**Background**

We make components for central-vacuum systems on our own lines and tooling, and sell through installers. Their customers want floors cleaned daily without emptying a small bin each time. We need a laser-guided robot vacuum with a docking station that charges it and empties it into the building's central vacuum.

**Goals**

- Pick up dust, hair and 5 mm crumbs from hard floors and short carpet, with at least 2,000 Pa of suction.
- Drive at 0.25 m/s or faster.
- Run 2.6 hours on a charge at a draw of 30 W in standard mode.
- Hold 0.15 kg of dirt and at least 400 ml.
- Empty itself at the dock. The owner can also empty it by hand, and can clean its brushes without tools.
- Cross 20 mm door sills, and stop before stairs.

**Constraints**

- 20,000 sets a year, at a middle price.
- Robot: passes under furniture with 110 mm of clearance and through 400 mm gaps. A hand may press on its highest point with 50 N.
- Dock: at most 600 mm out from the wall, 350 mm wide and 400 mm high.
- Robot and dock together: at most 5.5 kg.
- Wall inlet: a 36 to 38 mm taper with its centre 280 mm above the floor, or 230 mm in some homes. Its plate is 100 mm wide and stands 10 mm out of the wall. Two contacts on it start the central vacuum when they are joined.
- The central vacuum draws 0.2 bar. The dock's air path must pass a 12 mm ball.
- Supply: a 24 V, 1 A adapter with a 5.5 x 2.1 mm plug.
- Whatever encloses the battery must meet UL 94 V-0.

---

**What the brief asks in numbers**

I allow 3.2 kg for the robot and 1.5 kg for the dock. The robot then weighs 31 N: about 10 N on each drive wheel, and the rest on the caster and the roller head. The run needs 30 W x 2.6 h = 78 Wh.

**Emptying through the wall**

1. **The dirt leaves the way it came in.** The robot parks nose first, and the central vacuum draws the bin empty through the roller's mouth. A separate port in the bin would need its own valve and seal. At the robot's rear it would also need a hose round a 350 mm body. Two rubber flaps over 16 x 10 mm windows let air into the bin.

2. **The mouth seals under suction.** An EPDM lip leans outward against the robot's sole, so the outside air presses it tight. I estimate 8 kPa at the bin, still to be tested. The lip meets the sole along an outline of about 170 x 40 mm, so that pulls the head down with at least 54 N. The head sinks at most 1.4 mm before its runners stand on the ramp. A 24 mm bridge carries the 14 mm caster across the mouth.

3. **The duct sets the parking height.** The robot parks 24.5 mm up, tilted by 2.8 degrees. This leaves about 13 mm of duct height at the tightest place, under the seal's groove.

4. **The tower is stacked.** Two 50 mm spacers carry the head at a 280 mm inlet; one is left out at 230 mm. A one-piece tower would fit only one height. The hose is cut on site.

5. **The ramp's entry is steep, at 29 degrees.** With the whole weight on it, each wheel needs 31 N x sin 29° / 2 x 33 mm = 0.25 N m. The drive is rated at that and peaks at 0.5. The tyres need a friction coefficient of at least tan 29° = 0.55, and more while the caster climbs too, so the grip is to be tested.

**Wheels that follow the floor**

6. **Each gearbox is a swing arm.** On a 20 mm sill the belly, 11 mm up, would ground, and fixed wheels would hang 9 mm clear. A 59.5 mm arm that drops 29 degrees reaches 29 mm down. The motor lies on the pivot, so its leads hardly move.

7. **The spring is weaker than the weight.** It pulls 15.5 N on a 30 mm horn, which gives 7.8 N at the tyre. On a level floor the 10 N of weight therefore keeps the arm on its upper stop, and that stop sets the ride height. A forward pull above (10 - 7.8) N x 59.5 / 33 mm = 4 N at the tyre, as on the ramp, swings the arm down.

8. **Four spur stages give 61.7:1.** The motor's 5,300 rpm becomes 86 rpm, or 0.30 m/s on a 66 mm tyre. Modules grow from 0.5 to 0.7 mm along with the tooth force. The axle runs in sintered bushes.

**A roller that floats**

9. **The roller head trails on two arms.** It moves 6.6 mm up and 2.4 mm down at its runners. A roller fixed in the chassis would lose the floor whenever the wheels or caster rose. The sole rises 7 degrees toward the front and leaves 6.5 mm at the mouth's front edge for crumbs.

10. **The roller's drive gives 7.6:1,** so 9,500 rpm becomes 1,250. At this speed the roller runs on ball bearings. A felt washer guards the drive side against hair.

**Packing a round body**

11. **Battery in front, bin behind.** The eight-cell pack lies across the body between the wheels and the caster. Behind the axles it would take the depth of the bin's sump. The wheels sit 8 mm behind the centre, so the robot turns almost on the spot.

12. **The bin is clear PC with a filter frame in its lid.** If the filter clogs, 8 kPa on about 0.018 m² presses the frame down with 144 N. With the flaps stuck, the full 0.2 bar would make it 360 N. Seven ribs in the bin carry the frame; whether they and it hold is to be worked out.

13. **The scanner stands in a guard with three posts.** Two feet under the guard's seat stop 0.2 mm above the scanner's front lugs, so part of a hand's load goes straight into the chassis pillars; the deck carries the rest.

14. **Four drop sensors look down.** The front pair is 27 mm ahead of where the caster touches. Braking from 0.3 m/s at 3 m/s² takes 15 mm, which leaves 12 mm for the reaction.

**Power and leads**

15. The adapter feeds two sprung contacts, and the robot's charger gives the pack 1 A. A full charge of 5.8 Ah therefore takes at least 5.8 hours. A relay in the dock joins the inlet's start contacts. The main board lies over the battery with sockets round its edge. The bumper's lead has a loop, so it is plugged in before the bumper goes on.

**Making it at 20,000 a year**

- *Housings:* injection moulded, with 0.6 degrees of draft and walls of mostly 2 to 2.8 mm. ABS serves for most; the chassis is PC-ABS V0, and the battery hatch and the charger's base and housing are ABS V0.
- *Gear cases:* PA6-GF30, which holds the gear centres.
- *Gears:* moulded, with acetal running against PA6 at every mesh.
- *Shell vents:* two slides form the side walls, with holes on the left and dimples on the right.
- *Axles and caster stem:* cold-headed steel, knurled or grooved by rolling.
- *Contacts, pads, pivot caps and bumper spring:* stamped.
- *Top plate:* laser-cut from 3 mm acrylic, since it is flat.
- *Mouth seal, throat boot, tyres and roller sleeve:* moulded rubber. Gaskets and flaps are die-cut.
- *Bought:* motors, blower, scanner, battery, sensors, bearings, hose and inlet elbow.

**Assembly and service**

1. Build the wheel drives, roller drive, caster, brushes and bin aside.
2. Screw pads, sensors, speaker and bumper spring to the chassis.
3. Lay in the wheel arms, screw down their housings and hook on the springs.
4. Lay in the roller head and fit its pivot caps, then the brush motors and the fan.
5. Fit the main board and scanner, and slide in the bin.
6. Close the top shell from below with six screws. Add the bumper and its strip.
7. Fit battery, hatch, roller, cover, caster and brushes from below.
8. Weld the duct cover to the ramp. Add seal, charger, spacers, hose, elbow and tower head.

The bin, roller cover, roller, side brushes and caster come off by hand. The battery needs two screws.

**Check against the brief**

- *5 mm crumbs:* met at the mouth, 6.5 mm. Pickup of dust, hair and crumbs from hard floors and carpet is to be tested.
- *2,000 Pa:* the blower is rated at 2,300 Pa. What reaches the mouth is to be tested. With air flowing I expect only 0.3 kPa in the bin, so 2,000 Pa at the open mouth would need a stronger blower; the buyer must say if that is meant.
- *0.25 m/s:* met, 0.30.
- *2.6 h at 30 W:* not shown yet; the sum passes by only 7%. With cells of 2.9 Ah, 14.4 V x 5.8 Ah = 84 Wh gives 2.8 h; full fan power shortens it. Cells of 2.6 Ah would cost less and charge 0.6 h sooner, but their 75 Wh would give only 2.5 h. The sum counts on the cells' full rated charge, so a run at 30 W must confirm it.
- *0.15 kg and 400 ml:* about 490 ml lie below the filter frame. The inlet's sill is only 9.5 mm above the bin's main floor, so what stays in is to be tested.
- *Self-emptying:* to be tested, above all the lip and the flaps.
- *Emptying by hand, cleaning without tools:* met.
- *20 mm sills:* missed on sharp edges; on others at risk, to be tested. The bumper strip clears by 0.4 mm, and the belly's 35 degree front slope then has to slide up the edge. On a sharp edge the tyre needs 0.30 N m, within its peak, but plain friction would need a coefficient of 2.3. The tread must hook the edge. For that the tyre's grooves must become deeper and wider before release, by an amount to be found on a sharp sill; it may run louder. The model doesn't have these grooves yet.
- *Stairs:* to be tested forwards; missed in reverse, since no sensor looks down at the rear. The software therefore lets the robot reverse only along the path it has just driven or off the dock, and the manual tells the owner to keep the dock well away from stairs. The miss stays open until a rear drop sensor is added, which the model lacks.
- *Under 110 mm, through 400 mm:* met, at 100 mm high and 355 mm across; the bristles bend.
- *50 N on top:* to be tested, once the sag of the guard's cap is worked out: the scanner turns 1.3 mm below it.
- *Dock size:* met, at 540 x 305 x 353 mm.
- *5.5 kg:* met, 4.7 kg.
- *Wall inlet:* both heights are met by the spacers and the cut hose. The plate's width is met too: the two stubs at the back of the tower's head stand 104 mm apart, so a 100 mm plate passes between them with 2 mm to spare on each side. Stubs 100 mm apart would leave it no clearance. The elbow's spigot has the 36 to 38 mm taper, and two strips for the contacts.
- *12 mm passage:* met, about 13 mm.
- *24 V, 1 A supply:* met. Through the 5.5 x 2.1 mm jack, the pack takes 16.8 V x 1 A = 16.8 W of the 24 W.
- *V-0 round the battery:* met by chassis, hatch and the bought socket that fills the opening in the bay's roof, which is ordered in V-0 too.
- *20,000 a year:* the processes suit it, but the hours for moulding and assembly aren't worked out yet.
- *Middle price:* not costed; parts, moulds and assembly must be priced before release.

One more point is open. The bumper has only 3.5 mm of travel, too little to stop in from full speed, so the software slows the robot as soon as the collision sensors see an obstacle. Obstacles that they miss are hit at full speed: the bumper needs more travel, or the force of the blow must be worked out.

design.py (build123d, millimetres) builds the pieces and their assembly, and ends with product, the parts list, where each made piece names the folder of its shop programs. Its other words: bodies: what moves as one, the first standing still; joins: how the copies of a body hold; joints: a tree, each at 0 in the pose drawn; stops: copies that meet at the end of a range; couples: gears, screws, belts and cables; springs: their two ends; cables: drawn only; order: each copy with the way it comes from, and how far; show: about six seconds of the product at work; bends: pressed aside as the other moves; yearly: how many are made in a year; spec: the ratings, loads, sizes and flows of such a product; drives: what moves each axis; tools: tool points with their payload. Part 1 of 5:

FILE: design.py
"""Laser-guided robot vacuum on its central-vacuum dock."""
import math
from functools import cache

from build123d import *


# Moulding and screws
DRAFT, SHUT_OFF, PIN_SHUT_OFF = 0.6, 5.0, 3.0  # the last two where the halves of a mould close on each other, on broad faces and on slender pins
WALL = 2.2
PLAY = 0.3
LEAD_IN = 0.3
BOSS_D, PILOT_D, PILOT_DEPTH, CLEAR_D = 6.4, 2.4, 8.5, 3.2  # for 2.9 mm thread-forming screws
SMALL_BOSS_D, SMALL_PILOT_D, SMALL_DEPTH, SMALL_CLEAR_D = 4.8, 1.8, 6.0, 2.4  # for 2.2 mm ones
LUG = 2.0
FLUSH_D = 5.5  # the head of an ISO 7050 countersunk screw, 2.9 mm

# Robot: z from the floor under its centre, +y forward, +x to its right
BODY_R, SKIN = 175.0, 2.6
SKIRT_Z, CREASE_Z, RIM_Z, BUMPER_TOP_Z, HEIGHT = 21.0, 66.5, 79.0, 82.0, 100.0
CREASE_R, SEAM_R, DECK_R, DECK_Z = 174.5, 160.5, 163.0, 76.5
CEILING_Z = DECK_Z - WALL
PLATE_R, PLATE_T = 155.0, 3.0
BAND_END_Y, BUMPER_END_Y = -11.0, -5.0
VENT_D, VENT_ROWS, VENT_COLUMNS, VENT_Z, VENT_ROW_STEP = 2.8, 7, 17, 33.3, 3.15
VENT_START, VENT_STEP, DIMPLE_DEPTH = -41.5, 2.16, 1.0
CAP_R, CAP_Z, RING_R, RING_Z, GUARD_BORE_R, GUARD_FOOT_Z = 40.3, 92.5, 42.4, 80.0, 37.6, 72.5
POST_ANGLES, POST_W = (90, 218, 322), 4.4
GUARD_SCREWS = [(0, 48), (0, -48)]
BUTTON_Y, BUTTON_L, BUTTON_W, BUTTON_TRAVEL, BUTTON_FLANGE_Z = 102.0, 56.0, 20.0, 0.8, 75.4
BUTTON_FLANGE, GATE_FLAT = 1.5, 0.6
KEY_BOARD_Z, KEY_BOARD_SIZE, KEY_BOARD_HOLES, KEY_H = 67.2, (42, 46), [(-16, 0), (16, 0)], 5.0
BOARD_T = 1.6

# Bumper
BUMPER_TRAVEL, BUMPER_FOOT_Z = 3.5, 21.7
WINDOW_GAP = 0.45  # round the bumper's windows, which leaves room for their gates' vestiges
FOOT_CHAMFER = 0.8  # on the bumper's foot, for the radius inside the strip
END_LAND, END_BEVEL, END_BEVEL_Z = 0.3, 18.0, 65.0  # inside the bumper's ends
STRIP_R, STRIP_Z, STRIP_TOP_Z, STRIP_END_Y, STRIP_CHAMFER = 177.4, 19.7, 30.0, 2.0, 1.3
WINDOW_ANGLE, WINDOW_Z, WINDOW_T = 40.0, (34.0, 60.0), 1.5
OVAL_ANGLE, OVAL_Z, OVAL_W, OVAL_H = 16.0, 48.0, 19.0, 29.0
STRIP_SCREW_R, STRIP_SCREW_ANGLES, STRIP_BOSS_Z = 169.8, (36, 72, 108, 144), 31.5
PEG_X, PEG_Y, PEG_SIZE = 72.0, 146.5, (3.0, 4.0)
LEAF_Y, LEAF_Z, LEAF_T, LEAF_W, LEAF_R = 157.0, 28.5, 0.3, 7.0, 1.5
LEAF_MIDDLE, LEAF_WING, LEAF_ANGLE, LEAF_TIP, LEAF_NECK, LEAF_TAB = 14.0, 23.4, 30.0, 3.0, 1.0, 8.0
LEAF_SCREW_Y, LEAF_SEAT_Z = 151.5, LEAF_Z + LEAF_W / 2 + LEAF_NECK + LEAF_R
EYES, HOMING_X, HOMING_Z = 11, 3.0, 54.0

# Chassis
BELLY_Z, BELLY_R, LEDGE_Z, LEDGE_R, CHASSIS_R, CHASSIS_TOP_Z = 11.0, 138.0, 22.0, 154.0, 168.0, 70.0
FLOOR_Z, LEDGE_TOP_Z = BELLY_Z + WALL, LEDGE_Z + WALL
NOSE_Y = 84.0
TAIL_ANGLE = 7.3  # the belly's tail stays above the line from the tyres to the bin's rear edge
SCOOP_Z, SCOOP_RIM, SCOOP_ROOF = 20.5, (84.5, 32.0, 30.0), (94.0, 84.0, 16.0)  # over each side brush, where the dock's track passes; x, y and radius of the inner corner
SHELL_SCREWS = [(s * x, y) for x, y in ((83, 74), (85, 126), (66, -51.5)) for s in (1, -1)]
PILLAR_Z = 64.0
BATTERY_Y, BATTERY_SIZE, BATTERY_ROOF_Z = 77.0, (137.0, 38.0, 38.0), 51.5
BATTERY_BAY = [(-68.8, 57.7, 0.9), (68.8, 57.7, 0.9), (68.8, 96.3, 0.9), (-68.8, 96.3, 0.9)]
BATTERY_SOCKET_AT, BATTERY_SOCKET_Z, BATTERY_SOCKET_SCREWS = (64.5, BATTERY_Y), 57.7, [(1.5, 11), (1.5, -11)]
HATCH_SCREWS = [(78.5, 90), (-78.5, 90)]
BOARD_Z, BOARD_Y, BOARD_SIZE, BOARD_CORNER = 60.0, 99.0, (124.0, 88.0), 4.0
BOARD_HOLES = [(s * 50, y) for y in (-37, 33) for s in (1, -1)]
SOCKETS = {  # the edge of the main board that a socket faces, and its place along that edge
    "right wheel": ("right", -19), "battery": ("right", 0), "right brush": ("right", 13), "right side sensor": ("right", 23),
    "left wheel": ("left", -19), "pads": ("left", 0), "left brush": ("left", 13), "left side sensor": ("left", 23),
    "fan": ("rear", -36), "scanner": ("rear", -17), "bin": ("rear", 4), "speaker": ("rear", 18), "roller": ("rear", 38),
    "left barrier": ("front", -38), "left front sensor": ("front", -26), "button": ("front", -11), "bumper": ("front", 8), "right front sensor": ("front", 26), "right barrier": ("front", 38),
}
PAD_X, PAD_Y, PAD_SIZE, PAD_T, PAD_SCREW_Y, PAD_WIRE_Y = 33.0, 116.0, (16.0, 26.0), 0.5, 107.0, 114.0
CLIFFS = [(s * x, y, s * turn) for x, y, turn in ((33, 149, 90), (156.5, 14, 0)) for s in (1, -1)]  # the front pair sees a stair 27 mm before the caster, and a stop takes 20
CLIFF_SIZE, CLIFF_Z, CLIFF_LUG_Y, CLIFF_LUG_Z = (7.0, 16.0), 22.2, -13.5, 31.0
BARRIER_Y, BARRIER_SCREW_Y, BARRIER_LUG_Z = PEG_Y - 5.8, PEG_Y - 13.3, 31.0
ANTENNA_AT, ANTENNA_SIZE = (-22.0, 66.0), (30.0, 8.0, 0.3)
SPEAKER_AT, SPEAKER_D, SPEAKER_Z, SPEAKER_SCREWS = (129.0, -74.0), 28.0, 27.0, [(0, 18), (0, -18)]

# Caster
CASTER_Y, CASTER_WELL_R, CASTER_ROOF_Z, CASTER_TOP_Z = 128.0, 21.0, 29.5, 43.0
CASTER_D, CASTER_W, CASTER_TRAIL, STEM_D, FORK_R, FORK_Z = 22.0, 14.0, 6.0, 4.0, 19.5, 26.0
NOSE_LIFT = 0.5  # so that the bumper clears a 20 mm step
CASTER_Z = CASTER_D / 2 - NOSE_LIFT
CLIP_D, CLIP_WIRE, CLIP_Z, STEM_GROOVE_D = 4.25, 0.5, CASTER_TOP_Z - 0.26, 3.2  # the ring rests in the socket's chamfer, and a pull closes it into its groove

# Drive wheels; the gearbox is laid out along u, from the pivot to the axle
TYRE_D, TYRE_W, TYRE_X, HUB_D, TREADS = 66.0, 18.0, 118.0, 54.0, 24
AXLE_Y, AXLE_Z, AXLE_D, AXLE_L = -8.0, TYRE_D / 2, 5.0, 34.0
AXLE_TIP_D, AXLE_TIP_L, AXLE_COLLAR_D = 4.5, 14.2, 6.2  # the hub's end is 4.9 over its knurl, and passes the bush's 5.05 bore
BUSH_D, BUSH_L, BUSH_FLANGE_D, BUSH_FLANGE_T = 8.0, 4.0, 10.0, 1.0  # the flanges lie inside, so the axle's gear shuts the bushes in
WHEEL_STAGES = [(0.5, 14, 32), (0.6, 12, 36), (0.7, 12, 36), (0.7, 12, 36)]  # module, pinion, wheel
ROLLER_STAGES = [(0.6, 12, 42), (0.7, 12, 32), (0.7, 32, 26)]
SHIFT, BACKLASH, GEAR_PIN_D, GEAR_PIN_L = 0.3, 0.12, 2.0, 16.0
PIN_KNURL_D, PIN_SLIP_D, PIN_RUN_D = GEAR_PIN_D - 0.01, GEAR_PIN_D + 0.04, GEAR_PIN_D + 0.2
WHEEL_U = [sum(m * (a + b) / 2 for m, a, b in WHEEL_STAGES[:k]) for k in range(5)]
ROLLER_U = [sum(m * (a + b) / 2 for m, a, b in ROLLER_STAGES[:k]) for k in range(4)]
ARM = WHEEL_U[-1]
PIVOT_Y = AXLE_Y + ARM
CASE_X, CASE_R, CASE_FLOOR, CASE_WALL, CASE_H, LID_T = 129.0, 15.5, 2.0, 1.6, 13.0, 2.0
PIN_FOOT_Z, PIN_CAP_Z = 0.5, 17.2  # the gear pins are shut in between blind seats
GEAR_Z = (2.2, 7.0, 7.8, 12.8)  # the two planes of teeth
GATE_R, GATE_RELIEF = 3.0, (2.0, 0.4)  # a gear's gate from its axis, and the width and depth of the groove in which its vestige runs
CASE_SCREWS = [(13, 11.8), (13, -11.8), (ARM + 17.5, 0)]
SLEEVE_D, SLEEVE_L, TRUNNION_D = 29.0, 25.0, 8.0
WHEEL_MOTOR_HOLES, WHEEL_MOTOR_THREAD, WHEEL_SHAFT_D = [(0, 8.5), (0, -8.5)], 3.0, 2.0  # the face of a 370 motor
ROLLER_MOTOR_HOLES, ROLLER_MOTOR_THREAD, ROLLER_SHAFT_D = [(0, 8), (0, -8)], 2.5, 2.3  # the face of a 385 motor
# 10 N a wheel hold the arm on its upper stop against 7.8 N of spring, its initial tension included; that sets the ride height
ARM_DOWN, HORN_H, HORN_W = 29.0, 30.0, 10.0
WELL_X = (107.0, 147.0)
WELL = [(WELL_X[0], -43, 5), (WELL_X[1], -43, 5), (WELL_X[1], 69.5, 5), (WELL_X[0], 69.5, 5)]
WELL_WALL = 2.4
WELL_ROOF_Z = AXLE_Z + CASE_R
WELL_TOP_Z = WELL_ROOF_Z + WALL
WELL_SCREWS, GUSSET_H, GUSSET_SPAN = [(99, -44), (113, 77.5), (155, -22)], 12.0, 4.2
SPRING_X, SPRING_POST_Y, SPRING_D, SPRING_WIRE = CASE_X + CASE_H + LID_T / 2, -29.0, 7.0, 0.9
SPRING_L = PIVOT_Y - HORN_W / 2 - SPRING_POST_Y
SWITCH_AT, SWITCH_SCREW_Y, SWITCH_H, LEVER_Z = (135.5, 27.5), 17.0, 6.5, WELL_TOP_Z + 1.6

# Roller head. It floats on two trailing arms and rides on its cover's runners; the blades reach 1.1 mm below the floor
ROLLER_Y, ROLLER_Z, ROLLER_R, ROLLER_X, CORE_D, SLEEVE_WALL, BLADE_TWIST = -20.0, 18.5, 19.6, (-78.5, 80.0), 17.0, 2.0, 30.0
TROUGH_R, TROUGH_X, THROAT_X, THROAT_Z = 21.0, 84.0, 33.0, (33.0, 47.0)
SPOUT_SIZE, SPOUT_Z, SPOUT_Y, SPOUT_WALL, BOOT_WALL, BOOT_FOLD, BOOT_GRIP = (60.0, 15.0), 36.5, -46.8, 1.6, 1.0, 5.0, 0.5
FLOAT_Y, FLOAT_UP, FLOAT_DOWN, FLOAT_ARM_X, FLOAT_PIN_D = 45.0, 4.2, 1.5, 62.0, 5.0  # 6.6 mm up and 2.4 down at the runners
PIVOT_CAP_X, PIVOT_CAP_Z, PIVOT_CAP_SIZE, PIVOT_CAP_HOLES = 67.0, ROLLER_Z + FLOAT_PIN_D / 2 + 0.2, (6.0, 18.0, 1.0), [(0, 6), (0, -6)]
HEAD_OPENING = [(-88.5, -45.5, 1), (88.5, -45.5, 1), (88.5, -40, 1), (103.9, -40, 1), (103.9, 10, 1), (-97.5, 10, 1), (-97.5, -40, 1), (-88.5, -40, 1)]
DRIVE_X, DRIVE_ANGLE, DRIVE_PEG, SPIGOT_D, SPIGOT_L = 86.3, 40.0, 7.0, 23.0, 4.0
JOURNAL_D, JOURNAL_SEAT_D, JOURNAL_W, STUB_D, STUB_SEAT_D, STUB_W = 10.0, 19.0, 5.0, 3.0, 7.0, 3.0  # ball bearings 6800 and 683
DRIVE_SCREWS = [(-10.5, 11.5), (ROLLER_U[2] + 5, 13.4), (ROLLER_U[2] + 5, -13.4)]
DRIVE_FOOT_Z, DRIVE_FOOT_SCREWS = 43.0, [(80.5, -10), (80.5, -3)]
BLOCK, BLOCK_X = 10.0, (-91.0, -80.0)
COVER_Z, COVER_T, COVER_X, COVER_Y, COVER_RAKE = 1.3, 2.0, 96.0, (-47.0, 8.0), 7.0  # the sole rises toward the front, so 6.5 mm crumbs pass under it
MOUTH_X, MOUTH_Y, RUNNER_X, PICKUP_SIZE = 78.0, (-37.0, -5.0), (92.0, 95.0), (151.0, 5.5, 1.0)
CATCHES = [(s * x, way, z) for x, way, z in ((45, 1, 20.0), (20, -1, 14.0)) for s in (1, -1)]  # x, front or rear, and the height of the ledge
CATCH_LEDGE, CATCH_BARB, CATCH_TAB_Y, KEY_PLAY = 1.4, 0.8, -52.0, 0.12

# Side brushes
BRUSH_X, BRUSH_Y, BRUSH_POSE, BRUSH_DROOP = 108.0, 102.0, 9.0, 28.0
BRUSH_Z, BRUSH_R, BRUSH_TOP_Z = 13.0, 13.0, 27.5  # the rigid hub passes over the dock's tracks
TUFT_D, TUFT_Z, TUFT_STRAIGHT, TUFT_CURL, TUFT_TURN, TUFT_TIP = 2.6, 1.6, 37.0, 34.0, 66.0, 19.0
TUFT_START, TUFT_START_Z, TUFT_ROOT_D, TUFT_ROOT_L = 5.5, 16.4, 3.6, 19.0
BRUSH_LUG_R, BRUSH_LUG_Z, BRUSH_LUG_ANGLES, BRUSH_HEX = 20.0, 31.5, (135, 225, 315), 5.0
BRUSH_WEB_Z, BRUSH_NECK_D, BRUSH_BARB_W = 17.0, 3.4, 2.2

# Fan and scanner
FAN_AT, FAN_R, FAN_Z, FAN_TOP_Z, FAN_LUGS, FAN_REST = (-104.5, -79.5), 31.0, 27.0, 52.0, [(26, 26), (26, -26)], (-20, 0)
FAN_DUCT, FAN_DUCT_SCREWS = [(-15.5, -35.1, 0), (18.5, -35.1, 0), (18.5, 17, 12), (-15.5, 17, 12)], [(23, 0), (-20, 0)]
SCANNER_Z, SCANNER_SCREWS = 58.0, [(28, 34), (-28, 34), (43.5, -50.4), (-43.5, -50.4)]
HEAD_D, HEAD_PULLEY_D, PULLEY_D, PULLEY_AT, BELT_Z, BELT_D = 70.0, 58.0, 8.0, (-48.0, 9.0), 64.5, 2.0

# Dust bin
BIN_X, BIN_R, BIN_Z, BIN_SEAM_Z, BIN_TOP_Z, BIN_WALL = 125.5, 174.7, 21.5, 48.0, 66.3, 2.0
BIN_FRONT_Y, BIN_SHOULDER_Y, BIN_SIDES = -60.0, -117.0, (-68.0, 105.0)
BAY_GAP, BAY_WALL, BAY_FLOOR_Z, GASKET_T, GASKET_W = 2.4, 3.2, 21.3, 4.0, 4.0
SUMP_X, SUMP_Z = (-61.0, 98.0), BELLY_Z + 0.5
INLET_X, OUTLET_X, OUTLET_Z = 32.0, (-116.0, -88.0), (55.0, 63.5)
BIN_HINGE_Y, BIN_HINGE_X, BIN_TRAVEL, LID_OPEN, LID_HEEL = -56.0, (-54.0, 88.0), 160.0, 110.0, (2.6, 3.0)
LID_STOP_Z = BIN_SEAM_Z - LID_HEEL[0] * math.sin(math.radians(LID_OPEN)) + LID_HEEL[1] * math.cos(math.radians(LID_OPEN))
BIN_VENTS, BIN_VENT_Z, BIN_VENT_SIZE, BIN_SENSOR_AT = [(-90.0, BIN_SHOULDER_Y), (76.0, BIN_FRONT_Y)], 33.5, (16.0, 10.0), (54.5, 60.0)
FILTER_AT, FILTER_SIZE, FILTER_Z, FRAME_TOP_Z, MESH_T, SPONGE_T, HEPA_T = (15.0, -101.0), (136.0, 56.0), 48.5, 55.0, 0.3, 3.0, 8.0
HEPA_Z, MESH_SIZE = FILTER_Z + MESH_T + 0.7 * SPONGE_T, (134.5, 54.5)  # the mesh lies between the round corners of its pocket
FRAME_Z, FRAME_GAP, FRAME_SEAL_T, FRAME_SEAL_W = 45.5, 2.1, 3.0, 6.0
PIP_X, PIP_Z, PIP_SIZE, PIP_GRIP, TAB_W, TAB_Z = 47.7, 54.1, (3.2, 1.7), 0.5, 8.0, (51.8, 56.2)
FRONT_PIP_X = 15.0
LID_CATCH_X, LID_CATCH_Y, LID_CATCH_Z, LID_CATCH_W, LID_CATCH_BARB = (18.5, 19.7), -160.0, 39.5, 7.0, 0.5
CUP_W, CUP_Z, CUP_R, CUP_BACK_Y, APRON_Y, LATCH_TRAVEL, LATCH_POCKET_X = 34.0, (41.5, 63.0), 5.0, -152.0, (-170.0, -168.3), 5.0, 20.3
HOOK_X, LATCH_SPRING_Y, LATCH_SPRING_D, LATCH_SPRING_WIRE = 5.0, -161.0, 7.0, 0.6
APRON_X, APRON_Z, LATCH_STOP_Z = 19.1, 32.0, 45.0
LATCH_SPRING_L = CUP_Z[0] - BIN_Z - BIN_WALL

# Dock: z from the floor, y from the parked robot's centre
PARK_Y, PARK_Z, PARK_TILT = 3.5, 24.5, 2.8
DOCK_W, DOCK_L, DOCK_FRONT_Y, RAMP_REAR_Y, RAMP_Z, RAMP_WALL, RAMP_LEAN = 305.0, 540.0, -195.0, 298.0, 0.5, 2.8, 5.0
LANE_X, LANE_Z, LANE_DROP, TERRACE_Z, TERRACE_R, TERRACE_SLOPE = 105.0, 24.0, 1.4, 52.0, 212.0, 0.76
CRADLE_R, CRADLE_ANGLE, TREAD_X = 36.0, 5.5, 131.0  # the cradle's floor under the tyre
SCALLOP = [(-30, 30), (-8, 19.6, 14), (9, 18.8, 20), (40, 33), (40, 60), (-30, 60)]  # the cradle at the track's outer edge
DUCT = [(-83, -37, 6), (83, -37, 6), (83, 4, 10), (32, 70, 20), (32, 325, 12), (-32, 325, 12), (-32, 70, 20), (-83, 4, 10)]
DUCT_Z, RIB_YS = RAMP_Z + WALL, (-130, -85, 35, 95, 150, 205, 286)
SEAL_T, SEAL_W, SEAL_X, SEAL_Y, SEAL_LIP, SEAL_LEAN, SEAL_PRESS = 2.0, 5.0, 81.0, (-37.6, -6.0), 1.8, 35.0, 0.3
SEAL_Z, BRIDGE_X = -LANE_DROP - SEAL_T, 12.0
FEET = [(s * 129, y) for y in (-108, 64, 245) for s in (1, -1)]
RISER_Y, RISER_D, RISER_Z, CUFF_L, HOSE_WALL, INLET_Z = 300.0, 38.0, 130.0, 30.0, 1.5, 280.0
ELBOW_R, ELBOW_GRIP, INLET_PROUD, INLET_DEPTH, INLET_PLATE_W = 25.0, 20.0, 10.0, 30.0, 100.0  # the building's wall inlet: its plate, and its 36 to 38 mm taper
TOWER_W, TOWER_FRONT_Y, TOWER_BACK_Y, TOWER_Z, TOWER_TOP_Z, TOWER_R = 153.0, 260.0, DOCK_FRONT_Y + DOCK_L, 49.0, 352.0, 12.0
SPACER_H, TONGUE_H, BULGE_Y, BULGE_Z, BULGE_R, TOWER_WALL = 50.0, 14.0, 237.0, 200.0, 18.0, 2.4
HEAD_Z = TOWER_Z + 2 * SPACER_H
START_LINE_AT, START_LINE_Z, START_PLUG_AT = (48.0, 274.0), 30.0, (24.0, 308.0, INLET_Z)
CHARGER_W, CHARGER_Y, CHARGER_Z, CHARGER_TOP_Z = 150.0, (206.0, 254.0), 33.7, 110.0
CHARGER_WINDOW_Z, CHARGER_WINDOW_Y, LAMP_SLITS = (72.0, 100.5), 227.0, [(26, 225), (58, 225)]
CHARGER_FOOT_Y, CHARGER_SCREWS, CHARGER_BOARD_Z, CHARGER_BOARD_SIZE = 72.0, [(50, 230), (-50, 230)], 84.0, (116.0, 34.0)
JACK_AT = (240.0, 62.0)
BEACON_PITCH, BEACON_SLIT, BAFFLE_Y = 7.5, 1.6, 226.0  # left, middle and right beam
CHARGER_SOCKETS = {"jack": (-40, 11), "contacts": (0, 11), "start line": (40, 11)}  # under the board
CONTACT_X, CONTACT_Y, CONTACT_Z, CONTACT_W, CONTACT_T, CONTACT_R = 31.0, 164.0, 33.0, 8.0, 0.3, 2.0
CONTACT_FLATS, CONTACT_BENDS, CONTACT_HOLE = (12.0, 28.4, 7.0), (15.0, -50.0), 5.0


def sin(a):
    return math.sin(math.radians(a))


def cos(a):
    return math.cos(math.radians(a))


def tan(a):
    return math.tan(math.radians(a))


def polar(r, a):
    return r * cos(a), r * sin(a)


PARKED = Pos(0, PARK_Y, PARK_Z) * Rot(PARK_TILT, 0, 0)


def on_dock(x, y, z):
    """A point of the parked robot in the product's frame."""
    return list((PARKED * Pos(x, y, z)).position)


def heading(x, y, z):
    """A direction of the parked robot in the product's frame."""
    return list((Rot(PARK_TILT, 0, 0) * Pos(x, y, z)).position)


# Features that the mouldings share


def outline(corners, z=0.0, inset=0.0):
    """A wire round anticlockwise corners (x, y, radius), moved inward by inset."""
    points, rounds = [Vector(c[0], c[1], z) for c in corners], []
    for k, corner in enumerate(corners):
        a, b = (points[k] - points[k - 1]).normalized(), (points[(k + 1) % len(points)] - points[k]).normalized()
        turn = math.atan2(a.cross(b).Z, a.dot(b))
        tip = points[k] + Vector(-a.Y - b.Y, a.X + b.X) * (inset / (1 + a.dot(b)))
        r = max(corner[2] - math.copysign(1, turn) * inset, 0.3) if corner[2:] and corner[2] else 0
        run = r * math.tan(abs(turn) / 2)
        rounds.append((tip - a * run, tip + (b - a).normalized() * (r / math.cos(turn / 2) - r), tip + b * run))
    edges = []
    for (start, middle, end), following in zip(rounds, rounds[1:] + rounds[:1]):
        if (end - start).length > 1e-6:
            edges.append(Edge.make_three_point_arc(start, middle, end))
        if (following[0] - end).length > 1e-6:
            edges.append(Edge.make_line(end, following[0]))
    return Wire(edges)


def rect(x0, x1, y0, y1, r=0.0):
    (x0, x1), (y0, y1) = sorted((x0, x1)), sorted((y0, y1))
    return [(x0, y0, r), (x1, y0, r), (x1, y1, r), (x0, y1, r)]


def about(x, y, w, h, r=0.0):
    return rect(x - w / 2, x + w / 2, y - h / 2, y + h / 2, r)


def mirrored(corners, side=-1):
    return [(side * c[0], *c[1:]) for c in corners][::side]


def prism(corners, z0, z1, inset=0.0, draft=DRAFT):
    """A block on the corners at z0 that narrows toward z1; with a negative draft it widens."""
    if not draft:
        return Solid.extrude(Face(outline(corners, z0, inset)), (0, 0, z1 - z0))
    return Solid.make_loft([outline(corners, z0, inset), outline(corners, z1, inset + abs(z1 - z0) * tan(draft))], ruled=True)


def slab(corners, z0, z1, inset=0.0):
    return prism(corners, z0, z1, inset, 0)


def across(corners, x0, x1, inset=0.0):
    """A section (y, z) drawn along x."""
    return Plane.YZ * slab(corners, x0, x1, inset)


def section(points):
    """A face of (radius, z) points, to be revolved about z."""
    return Face(Wire.make_polygon([(r, 0, z) for r, z in points]))


def turned(points, x=0.0, y=0.0, start=0.0, sweep=360.0):
    return Pos(x, y) * Rot(0, 0, start) * Solid.revolve(section(points), sweep, Axis.Z)


def pin(x, y, d, z0, z1, draft=DRAFT):
    """Round, d across at z0, narrowing toward z1."""
    return turned([(0, z0), (d / 2, z0), (d / 2 - abs(z1 - z0) * tan(draft), z1), (0, z1)], x, y)


def rod(x, y, d, z0, z1):
    return pin(x, y, d, z0, z1, 0)


def boss(x, y, tip, root, d=BOSS_D):
    return pin(x, y, d, tip, root, -DRAFT)


def bore(x, y, d, mouth, end, draft=0.0):
    """A hole with a lead-in at its mouth."""
    way = math.copysign(LEAD_IN, end - mouth)
    return turned([(0, mouth - way), (d / 2 + 2 * LEAD_IN, mouth - way), (d / 2, mouth + way), (d / 2 - abs(end - mouth) * tan(draft), end), (0, end)], x, y)


def pilot(x, y, mouth, way=-1, depth=PILOT_DEPTH):
    return bore(x, y, PILOT_D, mouth, mouth + way * depth, DRAFT)


def small_pilot(x, y, mouth, way=-1, depth=SMALL_DEPTH):
    return bore(x, y, SMALL_PILOT_D, mouth, mouth + way * depth, DRAFT)


def countersunk(x, y, z):
    """A hole for a flush screw whose head lies in the underside at z."""
    return turned([(0, z - 0.5), (FLUSH_D / 2 + 0.5, z - 0.5), (CLEAR_D / 2, z + (FLUSH_D - CLEAR_D) / 2), (CLEAR_D / 2, z + 2 * LUG), (0, z + 2 * LUG)], x, y)


def cut(*tools):
    add(list(tools), mode=Mode.SUBTRACT)


def join(*features):
    add(list(features))


def common(a, *others):
    for other in others:
        a = a.intersect(other)
        a = Compound(a).solids() if isinstance(a, list) else a.solids()
        a = a[0] if len(a) == 1 else Compound(a)
    return a


def sharp(shape, inside=True):
    """The edges along which two faces meet in a sharp inside corner, or in an outside one."""
    sides = {}
    for face in shape.faces():
        for edge in face.edges():
            sides.setdefault(edge, []).append((face.normal_at(edge @ 0.5), edge % 0.5))
    turn = lambda a, b: math.degrees(math.atan2(a[0].cross(b[0]).dot(a[1]), a[0].dot(b[0])))
    return ShapeList(edge for edge, pair in sides.items() if len(pair) == 2 and turn(*pair) * (-1 if inside else 1) > 40)


def eased(room, r, end=-1):
    """A hollow with the edges of its roof rounded, or with end=0 those of its floor."""
    room = room.solid()
    return room.fillet(r, room.edges().group_by(Axis.Z)[end])


def bent(flats, bends, r, t, width):
    """A strip from the origin along x, underside on z = 0; a positive bend folds up."""
    at, angle, under, over = Vector(0, width / 2, 0), 0.0, [], []
    up = lambda a: Vector(-sin(a), 0, cos(a))
    for flat, turn in zip(flats, (*bends, 0)):
        end = at + Vector(cos(angle), 0, sin(angle)) * flat
        under.append(Edge.make_line(at, end))
        over.append(Edge.make_line(at + up(angle) * t, end + up(angle) * t))
        at = end
        if turn:
            reach = r + t if turn > 0 else -r
            centre = end + up(angle) * reach
            for edges, lift in ((under, 0), (over, t)):
                edges.append(Edge.make_three_point_arc(*(centre - up(angle + turn * f) * (reach - lift) for f in (0, 0.5, 1))))
            angle += turn
            at = centre - up(angle) * reach
    ends = [Edge.make_line(under[0] @ 0, over[0] @ 0), Edge.make_line(at, at + up(angle) * t)]
    return Solid.extrude(Face(Wire(under + over + ends)), (0, -width, 0))


# The robot's skin


def vents(side, depth):
    """The staggered holes of one rear side wall: round on its face, and drawn along x with that wall's slide."""
    holes = []
    for column in range(2 * VENT_COLUMNS):
        angle = VENT_START + VENT_STEP * column / 2
        (x, y), width = polar(BODY_R - 0.2, angle), min(VENT_D * cos(angle), VENT_D - 0.2)
        with BuildSketch(Plane.YZ.offset(side * (x - depth / cos(angle))), mode=Mode.PRIVATE) as pins:
            with Locations(*((y, VENT_Z + row * VENT_ROW_STEP) for row in range(1 - column % 2, VENT_ROWS, 2))):
                SlotOverall(VENT_D, width, rotation=90)
        holes += [Solid.extrude(face, (side * (depth + 2) / cos(angle), 0, 0)) for face in pins.sketch.faces()]
    return holes


def button_outline(grow=0.0):
    return about(0, BUTTON_Y, BUTTON_W + 2 * grow, BUTTON_L + 2 * grow, BUTTON_W / 2 + grow - 0.5)


def shell_openings():
    """Where the bumper and the bin take the place of the shell's wall."""
    return [prism(rect(-200, 200, BAND_END_Y, 200), SKIRT_Z - 1, RIM_Z + 1, draft=-DRAFT), prism(rect(-BIN_X - 0.5, BIN_X + 0.5, -200, -100), CREASE_Z + PLAY, 0, draft=-DRAFT)]


def guard_seat(grow=0.0):
    """The well in the deck in which the turret's guard stands, with a pocket for each ear and over each foot."""
    floor, top = GUARD_FOOT_Z - grow, DECK_Z + 1 if grow < WALL else DECK_Z - 1
    return [boss(0, 0, floor, top, 2 * (RING_R + PLAY + grow)), *(boss(x, y, floor, top, 5.4 + grow) for x, y in SCANNER_SCREWS[:2]),
            *(prism(rect(-4.3, 4.3, math.copysign(RING_R - 2, y), y + math.copysign(4.1, y), 1), floor, top, -0.7 * grow, -DRAFT) for _, y in GUARD_SCREWS)]


def make_top_shell():
    with BuildPart() as shell:
        # Rear wall, chamfer and rim
        revolve(section([(BODY_R, SKIRT_Z), (CREASE_R, CREASE_Z), (170, RIM_Z), (168, RIM_Z), (SEAM_R + 0.6, DECK_Z + 0.3), (SEAM_R, DECK_Z - 0.8), (SEAM_R - 0.8, DECK_Z),
                         (PLATE_R, DECK_Z), (PLATE_R, CEILING_Z), (SEAM_R + 1, CEILING_Z), (168.4, DECK_Z), (171.9, CREASE_Z - 0.4), (BODY_R - SKIN, SKIRT_Z)]), Axis.Z)
        fillet(sharp(shell.part).sort_by(SortBy.LENGTH)[-1], SKIN / 2)
        cut(*shell_openings())
        # Deck, which runs on under the bumper's lip
        join(rod(0, 0, 2 * PLATE_R + 2, CEILING_Z, DECK_Z), common(rod(0, 0, 2 * DECK_R, CEILING_Z, DECK_Z), slab(rect(-200, 200, BAND_END_Y + 4, 200), 0, 100)))
        # Bosses, bin guides, latch keepers and the button's seat
        join(*(boss(x, y, PILLAR_Z, DECK_Z - 1) for x, y in SHELL_SCREWS),
             *(boss(x, y, GUARD_FOOT_Z - SMALL_DEPTH - 0.4, GUARD_FOOT_Z - 1, SMALL_BOSS_D) for x, y in GUARD_SCREWS),
             *(boss(x, BUTTON_Y + y, KEY_BOARD_Z + BOARD_T, DECK_Z - 1, SMALL_BOSS_D) for x, y in KEY_BOARD_HOLES),
             *(prism(about(x, -100, 1.3, 70), CREASE_Z + PLAY, DECK_Z - 1, draft=-DRAFT) for x in (-50, 15, 80)),
             *(common(prism(rect(s * HOOK_X - 1.2, s * HOOK_X + 1.2, -173, APRON_Y[1] - 0.4), CREASE_Z + PLAY, RIM_Z, draft=-DRAFT), turned([(0, CREASE_Z), (173.5, CREASE_Z), (169, RIM_Z - 1), (0, RIM_Z - 1)])) for s in (1, -1)),
             slab(button_outline(3), BUTTON_FLANGE_Z - BUTTON_TRAVEL - 1.4, DECK_Z - 1))
        # Seat of the turret's guard; two hollow feet pass a load on it to the scanner's front pillars
        join(*guard_seat(WALL), *(boss(x, y, SCANNER_Z + LUG + 0.2, DECK_Z - 1, 8.8) for x, y in SCANNER_SCREWS[:2]))
        cut(*guard_seat(), *(pin(x, y, 6.2, SCANNER_Z, GUARD_FOOT_Z - 1.8) for x, y in SCANNER_SCREWS[:2]))
        cut(*(pilot(x, y, PILLAR_Z, 1) for x, y in SHELL_SCREWS),
            *(small_pilot(x, y, GUARD_FOOT_Z, depth=5.2) for x, y in GUARD_SCREWS),
            *(small_pilot(x, BUTTON_Y + y, KEY_BOARD_Z + BOARD_T, 1) for x, y in KEY_BOARD_HOLES))
        # Openings for the turret and the button
        cut(rod(0, 0, 2 * GUARD_BORE_R + 2, GUARD_FOOT_Z - WALL - 0.1, RIM_Z), slab(button_outline(BUTTON_FLANGE + PLAY), BUTTON_FLANGE_Z - BUTTON_TRAVEL, RIM_Z), slab(button_outline(-1.5), 70, RIM_Z))
        # Dimples on the right; on the fan's side they go through
        cut(*vents(1, DIMPLE_DEPTH), *vents(-1, SKIN + 1.2))
    return shell.part


def make_top_plate():
    with BuildPart() as plate:
        with BuildSketch():
            Circle(PLATE_R)
            Circle(RING_R + 0.4, mode=Mode.SUBTRACT)
            add(Face(outline(button_outline(0.4))), mode=Mode.SUBTRACT)
        extrude(amount=PLATE_T)
    return plate.part


def guard_bore(grow=0.0):
    return eased(pin(0, 0, 2 * (GUARD_BORE_R + grow), RING_Z - LUG - 1, HEIGHT - WALL + grow), WALL / 2)


def make_turret_guard():
    with BuildPart() as guard:
        # Cap and foot ring
        revolve(section([(0, HEIGHT), (CAP_R - 0.2, HEIGHT), (CAP_R, CAP_Z), (GUARD_BORE_R - 1, CAP_Z - 0.2), (0, CAP_Z - 0.2)]), Axis.Z)
        fillet(guard.edges().group_by(Axis.Z)[-1].filter_by(GeomType.CIRCLE), 1.5)
        revolve(section([(RING_R + 0.05, GUARD_FOOT_Z), (RING_R - 0.1, RING_Z - 0.3), (RING_R - 1, RING_Z), (GUARD_BORE_R - 1, RING_Z + 0.2), (GUARD_BORE_R - 1, RING_Z - LUG), (RING_R - 2.1, RING_Z - LUG), (RING_R - 1.95, GUARD_FOOT_Z)]), Axis.Z)
        fillet(sharp(guard.part), LUG / 2)  # under the ring
        # Three posts
        sweep_angle = math.degrees(POST_W / CAP_R)
        post = [(CAP_R + 0.1, RING_Z - 0.5), (CAP_R - 0.1, CAP_Z + 0.5), (GUARD_BORE_R - 0.5, CAP_Z + 0.5), (GUARD_BORE_R - 0.5, RING_Z - 0.5)]
        join(*(turned(post, start=a - sweep_angle / 2, sweep=sweep_angle) for a in POST_ANGLES))
        # Ears under the top plate
        join(*(slab(rect(-4, 4, math.copysign(RING_R - 1, y), y + math.copysign(3.5, y), 1), GUARD_FOOT_Z, GUARD_FOOT_Z + LUG) for x, y in GUARD_SCREWS))
        cut(guard_bore(), *(rod(x, y, SMALL_CLEAR_D, 60, RING_Z) for x, y in GUARD_SCREWS))
    return guard.part


def make_button():
    top = DECK_Z + PLATE_T + 0.3
    with BuildPart() as button:
        add(prism(button_outline(0.1), BUTTON_FLANGE_Z, top))
        chamfer(button.edges().group_by(Axis.Z)[-1], 0.6)
        # Flange, with a flat at its front tip that keeps the gate's vestige off the shell's pocket
        add(common(slab(button_outline(BUTTON_FLANGE), BUTTON_FLANGE_Z, DECK_Z), slab(rect(-BUTTON_W, BUTTON_W, 0, BUTTON_Y + BUTTON_L / 2 + BUTTON_FLANGE - GATE_FLAT), 0, top)))
        cut(prism(button_outline(-1.6), BUTTON_FLANGE_Z - 1, top - 1.8))
        add(boss(0, BUTTON_Y, KEY_BOARD_Z + BOARD_T + KEY_H - 0.1, top - 1, 2.6))  # stem
    return button.part


def wall_r(z):
    """The outer radius of the upright wall at that height."""
    return BODY_R + (CREASE_R - BODY_R) * (z - SKIRT_Z) / (CREASE_Z - SKIRT_Z)


def window_band(margin, depth, proud=0.0):
    """The front window's arc, drawn in by margin."""
    z0, z1, angle = WINDOW_Z[0] + margin, WINDOW_Z[1] - margin, WINDOW_ANGLE + math.degrees(margin / BODY_R)
    bevel = (depth + proud) * tan(3)
    return turned([(wall_r(z0) + proud, z0 - proud * tan(3)), (wall_r(z1) + proud, z1 + proud * tan(3)), (wall_r(z1) - depth, z1 + proud * tan(3) - bevel), (wall_r(z0) - depth, z0 - proud * tan(3) + bevel)], start=angle, sweep=180 - 2 * angle)


def oval_plug(margin, depth, proud=0.0):
    """The oval side window, drawn in by margin."""
    x, y = polar(BODY_R, OVAL_ANGLE)
    layer = turned([(wall_r(25) + proud, 25), (wall_r(70) + proud, 70), (wall_r(70) - depth, 70), (wall_r(25) - depth, 25)], start=OVAL_ANGLE - 10, sweep=20)
    return common(layer, Plane.YZ * prism(about(y, OVAL_Z, OVAL_W * cos(OVAL_ANGLE), OVAL_H, OVAL_W / 2 - 0.8), x + 4, x - 12, margin - 0.1, 2))


def end_bevels():
    """A bevel inside each end of the bumper that runs out toward the crease; along its edge the mould shuts at over 3 degrees."""
    at = lambda x: (x, BUMPER_END_Y + (BODY_R - END_LAND - x) * tan(END_BEVEL))
    return [prism(mirrored([(168, -20), (180, -20), at(180), at(168)], s), BUMPER_FOOT_Z - 1, END_BEVEL_Z) for s in (1, -1)]


def make_bumper():
    with BuildPart() as bumper:
        revolve(section([(BODY_R - FOOT_CHAMFER, BUMPER_FOOT_Z), (BODY_R, BUMPER_FOOT_Z + FOOT_CHAMFER), (CREASE_R, CREASE_Z), (168.6, BUMPER_TOP_Z), (166.8, BUMPER_TOP_Z), (166.4, BUMPER_TOP_Z - 1.4), (SEAM_R, DECK_Z + 1.4), (SEAM_R, DECK_Z + PLAY),
                         (164, DECK_Z + PLAY), (167.2, DECK_Z + 1.6), (171.9, CREASE_Z - 0.5), (BODY_R - SKIN, BUMPER_FOOT_Z)]), Axis.Z)
        fillet(sharp(bumper.part).sort_by(SortBy.LENGTH)[-1], SKIN / 2)
        cut(prism(rect(-200, 200, -200, BUMPER_END_Y), BUMPER_FOOT_Z - 1, BUMPER_TOP_Z + 1, draft=-DRAFT), *end_bevels())
        # Seats and openings of the two windows
        cut(window_band(0, WINDOW_T, 1), window_band(3, 5, 1))
        cut(oval_plug(0, WINDOW_T, 1), oval_plug(2, 5, 1))
        # Bosses for the strip, and flats under the rim where their lifters run
        join(*(Rot(0, 0, a) * slab(rect(163.5, 168.2, -9, 9), DECK_Z + PLAY, DECK_Z + 2) for a in STRIP_SCREW_ANGLES))
        join(*(Rot(0, 0, a) * prism([(STRIP_SCREW_R - 3, -3, 2.9), (174, -3), (174, 3), (STRIP_SCREW_R - 3, 3, 2.9)], BUMPER_FOOT_Z, STRIP_BOSS_Z) for a in STRIP_SCREW_ANGLES))
        cut(*(pilot(*polar(STRIP_SCREW_R, a), BUMPER_FOOT_Z, 1) for a in STRIP_SCREW_ANGLES))
    return bumper.part


def make_front_window():
    with BuildPart() as window:
        add(window_band(WINDOW_GAP, WINDOW_T))
    return window.part


def make_side_window():
    with BuildPart() as window:
        add(oval_plug(WINDOW_GAP, WINDOW_T))
    return window.part


def make_bumper_strip():
    with BuildPart() as strip:
        revolve(section([(169, STRIP_Z), (STRIP_R - STRIP_CHAMFER, STRIP_Z), (STRIP_R, STRIP_Z + STRIP_CHAMFER), (STRIP_R - 0.2, STRIP_TOP_Z), (BODY_R + 0.25, STRIP_TOP_Z), (BODY_R + 0.1, BUMPER_FOOT_Z), (169, BUMPER_FOOT_Z)]), Axis.Z)
        fillet(sharp(strip.part), FOOT_CHAMFER)
        cut(prism(rect(-200, 200, -200, STRIP_END_Y), STRIP_Z - 1, STRIP_TOP_Z + 1, draft=-DRAFT))
        # Relief for the vestige of the bumper's gate
        cut(prism(about(0, BODY_R, 9, 1.2), BUMPER_FOOT_Z + FOOT_CHAMFER, STRIP_TOP_Z + 1, draft=-DRAFT))
        # Flange under the chassis' ledge, and the pegs that run in its slots
        add(turned([(158, STRIP_Z), (170, STRIP_Z), (170, BUMPER_FOOT_Z), (158, BUMPER_FOOT_Z)], start=30, sweep=120))
        join(*(prism(about(s * PEG_X, PEG_Y, *PEG_SIZE), LEDGE_Z - 1, BARRIER_LUG_Z - 1) for s in (1, -1)))
        cut(*(countersunk(*polar(STRIP_SCREW_R, a), STRIP_Z) for a in STRIP_SCREW_ANGLES))
    return strip.part


def make_bumper_spring():
    """Two wings that press the bumper out, and a tab for the screw."""
    with BuildPart() as leaf:
        wing = bent((LEAF_MIDDLE / 2, LEAF_WING, LEAF_TIP), (LEAF_ANGLE, -2 * LEAF_ANGLE), LEAF_R, LEAF_T, LEAF_W)
        join(wing, Rot(0, 0, 180) * wing, Rot(0, 0, 90) * bent((LEAF_W / 2 + LEAF_NECK, LEAF_TAB), (-90,), LEAF_R, LEAF_T, LEAF_W))
        cut(Pos(0, 0, LEAF_SCREW_Y - LEAF_Y) * Rot(-90, 0, 0) * rod(0, 0, SMALL_CLEAR_D, 0, 10))
    return leaf.part


# Dust bin


def bin_outline(gap=0.0, corner=6.0):
    """The bin in plan, without its round face; gap is the room for the gaskets."""
    left, right = BIN_SIDES
    return [(-BIN_X, -190), (BIN_X, -190), (BIN_X, BIN_SHOULDER_Y), (right, -100, 8), (right, BIN_FRONT_Y + gap, corner), (left, BIN_FRONT_Y + gap, corner), (left, BIN_SHOULDER_Y + gap, 4), (-BIN_X, BIN_SHOULDER_Y + gap)]


def bin_body(z0, z1, inset=0.0):
    """The bin's shape between two heights on one side of its seam, z0 the nearer."""
    inset += abs(z0 - BIN_SEAM_Z) * tan(DRAFT)
    return common(prism(bin_outline(), z0, z1, inset), pin(0, 0, 2 * (BIN_R - inset), z0, z1))


def bin_room(z, wall=BIN_WALL, r=0.0):
    """The hollow of one half, from the seam to z, where its corners are rounded with r."""
    start = BIN_SEAM_Z + math.copysign(1, BIN_SEAM_Z - z)
    rooms = prism(bin_outline(), start, z, wall - tan(DRAFT)), pin(0, 0, 2 * (BIN_R - wall + tan(DRAFT)), start, z)
    return common(*(eased(room, r, -1 if z > start else 0) if r else room for room in rooms))


def under_tail(lift=0.0):
    """What the robot's tail leaves free for pitching."""
    return across([(-190, -10), (AXLE_Y, -10), (AXLE_Y, lift), (-190, lift + (190 + AXLE_Y) * tan(TAIL_ANGLE))], -190, 190)

def sump(t=0.0):
    """The deep part of the bin, which carries on the robot's belly, t under its outer faces."""
    top, lean = BIN_Z + 1 + t, (LEDGE_R - BELLY_R) / (LEDGE_Z - BELLY_Z)
    foot = BELLY_R - t * (math.hypot(1, lean) - lean)
    cone = turned([(0, SUMP_Z + t), (foot, SUMP_Z + t), (foot + (top + 1 - SUMP_Z - t) * lean, top + 1), (0, top + 1)], start=90)
    return common(prism(rect(*SUMP_X, -170, BIN_FRONT_Y - 1.2, 6), top, SUMP_Z - 1, t), cone) - under_tail(t)


def floor_grooves(x0, x1, y0, y1, z, front=0):
    """A groove on each side, up from under the bin to z. Its inner and back faces lean, and with front=1 its front one: there the mould shuts."""
    more = (z - BIN_Z + 1) * tan(PIN_SHUT_OFF)
    return [Solid.make_loft([outline(rect(s * (x0 - more), s * x1, y0 - front * more, y1 + more), BIN_Z - 1), outline(rect(s * x0, s * x1, y0, y1), z)], ruled=True) for s in (1, -1)]


def latch_grooves():
    """In these the latch's barbs run, up to the ledges that keep it in the bin."""
    return floor_grooves(APRON_X + 0.2, APRON_X + 1.5, APRON_Y[0] - 0.5, APRON_Y[1] + 0.4, LATCH_STOP_Z)


def catch_grooves():
    """In these the barbs of the lid's catches lie, under their ledges."""
    return floor_grooves(LID_CATCH_X[1] - 0.2, LID_CATCH_X[1] + 1, LID_CATCH_Y - (LID_CATCH_W + 1) / 2, LID_CATCH_Y + (LID_CATCH_W + 1) / 2, LID_CATCH_Z, 1)


def lid_catch(side):
    """An arm that hangs from the lid into the latch's pocket; its barb is ramped both ways, and lets go at a pull of 9 N."""
    (back, face), z = LID_CATCH_X, LID_CATCH_Z
    tip = face + 0.2 + LID_CATCH_BARB
    arm = [(back + 0.05, z - 3.5), (face - 0.3, z - 3.5), (tip, z - 1), (tip, z - 0.6), (face, z + 0.1), (face, BIN_SEAM_Z), (LATCH_POCKET_X + 0.8, BIN_SEAM_Z), (LATCH_POCKET_X + 0.8, BIN_TOP_Z - 1), (back - 0.3, BIN_TOP_Z - 1)]
    return common(Plane.XZ * slab(mirrored(arm, side), -LID_CATCH_Y - 5, -LID_CATCH_Y + 5), prism(about(0, LID_CATCH_Y, 60, LID_CATCH_W), z - 4, BIN_TOP_Z, draft=-DRAFT))


def frame_ledges():
    """Ribs on which the filter frame lands when the central vacuum draws."""
    floor, reach = BIN_Z + 1, BIN_WALL + FRAME_GAP + 2.5
    ribs = [(rect(s * (LATCH_POCKET_X + 0.8), s * (LATCH_POCKET_X + reach + 0.4), LID_CATCH_Y - 0.6, LID_CATCH_Y + 0.6), floor) for s in (1, -1)]
    # Those along the hidden walls
    ribs += [(rect(x - 0.6, x + 0.6, y - 1.8, y - reach), z) for x, y, z in ((-42, BIN_FRONT_Y, SUMP_Z + 1), (42, BIN_FRONT_Y, SUMP_Z + 1), (-112, BIN_SHOULDER_Y, floor))]
    ribs += [(rect(x + s * 1.2, x + s * reach, y - 0.6, y + 0.6), floor) for x, y, s in ((BIN_SIDES[0], -108, 1), (BIN_SIDES[1], -96, -1))]
    return [prism(rib, FRAME_Z - 0.2, z, draft=-DRAFT) for rib, z in ribs]


def vent_windows(reach=2.0):
    """Air comes in here while the central vacuum draws."""
    return [Plane.XZ * slab(about(x, BIN_VENT_Z, *BIN_VENT_SIZE, 2), BIN_WALL + 0.4 - y, -y - reach) for x, y in BIN_VENTS]


def pip_windows(reach=2.0):
    """The three ovals in the lid's wall that take the filter frame's pips."""
    oval = lambda x: about(x, PIP_Z, PIP_SIZE[0] + 0.4, PIP_SIZE[1] + 0.3, PIP_SIZE[1] / 2)
    rear = [Plane.XZ * slab(oval(s * PIP_X), 160, BIN_R + reach) - rod(0, 0, 2 * (BIN_R - BIN_WALL - 0.3), 0, 100) for s in (1, -1)]
    return [*rear, Plane.XZ * slab(oval(FRONT_PIP_X), BIN_WALL + 0.3 - BIN_FRONT_Y, -BIN_FRONT_Y - reach)]


def latch_pocket(z):
    """The walls round the latch, from the seam to z."""
    room = rect(-LATCH_POCKET_X, LATCH_POCKET_X, -180, CUP_BACK_Y + 0.6, 1)
    return common(prism(room, BIN_SEAM_Z, z, -1.4, -DRAFT) - prism(room, BIN_SEAM_Z, z, -0.2), rod(0, 0, 2 * BIN_R - 2, 0, 100))


def latch_window(reach=5.0):
    z0, z1 = CUP_Z[0] - LATCH_TRAVEL, CUP_Z[1] + PLAY
    w = CUP_W / 2 + 0.4
    return Plane.XZ * slab([(-w, z0, CUP_R), (w, z0, CUP_R), (w + 0.2, BIN_SEAM_Z), (w, z1, 3.5), (-w, z1, 3.5), (-w - 0.2, BIN_SEAM_Z)], 170.5, BODY_R + reach)


def inlet_notch(reach=2.0):
    return prism(rect(-INLET_X, INLET_X, BIN_FRONT_Y - 4, BIN_FRONT_Y + reach), THROAT_Z[0], BIN_SEAM_Z + 1, draft=-1)


def outlet_window(y0, y1):
    return Plane.XZ * slab(rect(*OUTLET_X, *OUTLET_Z, 1), -y0, -y1)


def knuckle(x, w, way, heel):
    """A hinge eye in front of the bin, w wide; its web leans on the half that lies that way from the seam."""
    y, z = BIN_HINGE_Y, BIN_SEAM_Z
    web = [(y + LID_HEEL[0], z), (y + LID_HEEL[0], z + way * heel), (BIN_FRONT_Y - 1, z + way * 7), (BIN_FRONT_Y - 1, z + way * 0.2), (y - 2, z + way * 0.2)][::way]
    eye = across(web, x - w, x + w).fuse(Plane.YZ * rod(y, z, 5.6, x - w, x + w))
    halves = [prism(about(x, y, w, 20), z, z + s * 8) for s in (1, -1)]
    return common(eye, halves[0].fuse(halves[1]))


def make_bin_body():
    floor = BIN_Z + BIN_WALL
    with BuildPart() as tub:
        join(bin_body(BIN_SEAM_Z, BIN_Z), sump())
        fillet(sharp(tub.part), 0.8)
        cut(bin_room(floor, r=BIN_WALL / 2))
        cut(sump(BIN_WALL))
        fillet([e for e in sharp(tub.part) if SUMP_Z < (e @ 0.5).Z < BIN_Z - 1], BIN_WALL / 2)
        # Raised step in the floor under the latch, latch pocket with its guides, and spring peg
        add(common(prism(rect(-38, 38, -180, -164.8, 2), floor - 1, floor + 2), rod(0, 0, 2 * BIN_R - 2, 0, 100)))
        join(latch_pocket(floor - 1), pin(0, LATCH_SPRING_Y, 4.4, floor - 1, floor + 11, 2),
             *(prism(rect(s * (APRON_X - 1.3), s * (LATCH_POCKET_X + 1), -172, APRON_Y[0] - 0.45), BIN_SEAM_Z, floor, draft=-DRAFT) for s in (1, -1)))
        join(*(slab(rect(s * (APRON_X + PLAY), s * (LATCH_POCKET_X + 0.8), APRON_Y[0] - 1, APRON_Y[1] + PLAY), LATCH_STOP_Z, BIN_SEAM_Z) for s in (1, -1)))
        # Ledges for the lid's catches and for the filter frame
        join(*(prism(rect(s * (LID_CATCH_X[1] + 0.2), s * (LATCH_POCKET_X + 0.8), LID_CATCH_Y - LID_CATCH_W / 2 - 0.3, LID_CATCH_Y + LID_CATCH_W / 2 + 0.3), LID_CATCH_Z, BIN_SEAM_Z) for s in (1, -1)), *frame_ledges())
        cut(*latch_grooves(), *catch_grooves())
        cut(slab(rect(-34, 34, -180, -166.5, 1), BIN_Z - 1, BIN_Z + 1.8))
        cut(latch_window(), inlet_notch(), *vent_windows())
        # Hinge forks, whose floors stop the heels of the open lid
        join(*(knuckle(x, 11, -1, 5) - prism(rect(x - 2.5, x + 2.5, BIN_FRONT_Y, BIN_HINGE_Y + 4), LID_STOP_Z, BIN_SEAM_Z + 4, draft=-DRAFT) for x in BIN_HINGE_X))
        cut(*(Plane.YZ * rod(BIN_HINGE_Y, BIN_SEAM_Z, PIN_KNURL_D, x - 8, x + 8) for x in BIN_HINGE_X))
    return tub.part


def make_bin_lid():
    ceiling, (fx, fy), hepa_top = BIN_TOP_Z - BIN_WALL, FILTER_AT, HEPA_Z + HEPA_T
    with BuildPart() as lid:
        add(bin_body(BIN_SEAM_Z, BIN_TOP_Z))
        cut(bin_room(ceiling, r=BIN_WALL / 2))
        # Latch pocket, stops for the filter frame, and ribs that hold the filter down
        join(latch_pocket(ceiling + 1),
             *(Rot(0, 0, a) * prism(rect(BIN_R - 9, BIN_R - 1.2, -0.55, 0.55), FRAME_TOP_Z, ceiling + 1, draft=-DRAFT) for a in (-54, -79, -101, -126)),
             *(prism(about(fx + x, fy, 1.2, FILTER_SIZE[1] - 8), hepa_top, ceiling + 1, draft=-DRAFT) for x in (-50, 0, 50)))
        fillet([e for e in sharp(lid.part) if e.length > 25 and (e @ 0.5).Z > ceiling - 0.1], 0.7)
        cut(latch_window(), outlet_window(BIN_SHOULDER_Y - 3, BIN_SHOULDER_Y + 2), slab(rect(-HOOK_X - 2, HOOK_X + 2, -170.4, -162, 1), ceiling - 1, BIN_TOP_Z + 1))
        cut(*pip_windows())
        join(lid_catch(1), lid_catch(-1))
        # Hinge eyes
        join(*(knuckle(x, 4.6, 1, LID_HEEL[1]) for x in BIN_HINGE_X))
        cut(*(Plane.YZ * rod(BIN_HINGE_Y, BIN_SEAM_Z, PIN_RUN_D, x - 3, x + 3) for x in BIN_HINGE_X))
    return lid.part


def frame_body(z0, z1, gap, draft=DRAFT, corner=6.0):
    """The bin's hollow without the latch pocket, gap clear of its walls at z0."""
    notch = prism(rect(-LATCH_POCKET_X, LATCH_POCKET_X, -190, CUP_BACK_Y + 0.6, 1), z0, z1, -1.4 - gap, -draft)
    return common(prism(bin_outline(corner=corner), z0, z1, BIN_WALL + gap, draft), pin(0, 0, 2 * (BIN_R - BIN_WALL - gap), z0, z1, draft)) - notch


def make_frame_seal():
    """Foam round the filter frame: it seals the frame in the lid, and bridges the seam."""
    gap, top = FRAME_GAP - FRAME_SEAL_T, FRAME_Z + FRAME_SEAL_W
    with BuildPart() as seal:
        add(frame_body(FRAME_Z + 1, top, gap, 0))
        add(frame_body(FRAME_Z + 1, FRAME_Z, gap, 42))
        cut(frame_body(FRAME_Z - 1, top + 1, FRAME_GAP + 0.05, 0))
    return seal.part


def frame_tabs():
    """Two tabs with oval pips beside the latch, which snap into the lid; and a third in front."""
    face, front, (z0, z1) = BIN_R - BIN_WALL - 0.1, BIN_FRONT_Y - BIN_WALL - 0.1, TAB_Z
    low, high = PIP_Z - PIP_SIZE[1], PIP_Z + PIP_SIZE[1] / 2
    tab = [(-FRAME_GAP - 1, z0), (-0.2, z0), (-0.25, z1 - 0.8), (-0.9, z1), (-FRAME_GAP - 0.95, z1)]
    pip = [(-1, low), (PIP_GRIP, low), (PIP_GRIP, PIP_Z - 0.2), (-0.1, high + 0.1), (-1, high + 0.1)]
    tabs = []
    for side, w, h, z, r in ((tab, TAB_W, z1 - z0 + 1, (z0 + z1) / 2, 0), (pip, *PIP_SIZE, PIP_Z, PIP_SIZE[1] / 2 - 0.05)):
        ring = turned([(face + u, v) for u, v in side], start=240, sweep=60)
        tabs += [common(ring, Plane.XZ * slab(about(s * PIP_X, z, w, h, r), 150, 180)) for s in (1, -1)]
        tabs.append(common(across([(front + u, v) for u, v in side], 0, 30), Plane.XZ * slab(about(FRONT_PIP_X, z, w, h, r), 50, 80)))
    return tabs


def make_filter_frame():
    wall, pocket = 1.5, about(*FILTER_AT, *FILTER_SIZE, 3)
    with BuildPart() as frame:
        add(frame_body(FRAME_Z, FRAME_TOP_Z, FRAME_GAP))
        cut(frame_body(FRAME_Z, FRAME_TOP_Z - wall, FRAME_GAP + wall, corner=7))
        # Sunk pocket for mesh, sponge and HEPA filter, with a grille for a floor
        add(prism(pocket, FILTER_Z - wall, FRAME_TOP_Z - 1, -wall - 0.1, -DRAFT))
        fillet(sharp(frame.part), wall / 2)
        cut(eased(prism(pocket, FILTER_Z, FRAME_TOP_Z + 1, -0.1, -DRAFT), wall / 2, 0))
        with BuildSketch(Plane.XY.offset(FILTER_Z)):
            with Locations(FILTER_AT), GridLocations(33, 26, 4, 2):
                RectangleRounded(30, 23, 2)
        extrude(amount=-wall, mode=Mode.SUBTRACT)
        join(*frame_tabs(), boss(*FILTER_AT, FRAME_Z, FILTER_Z - 1, 2.8))
    return frame.part
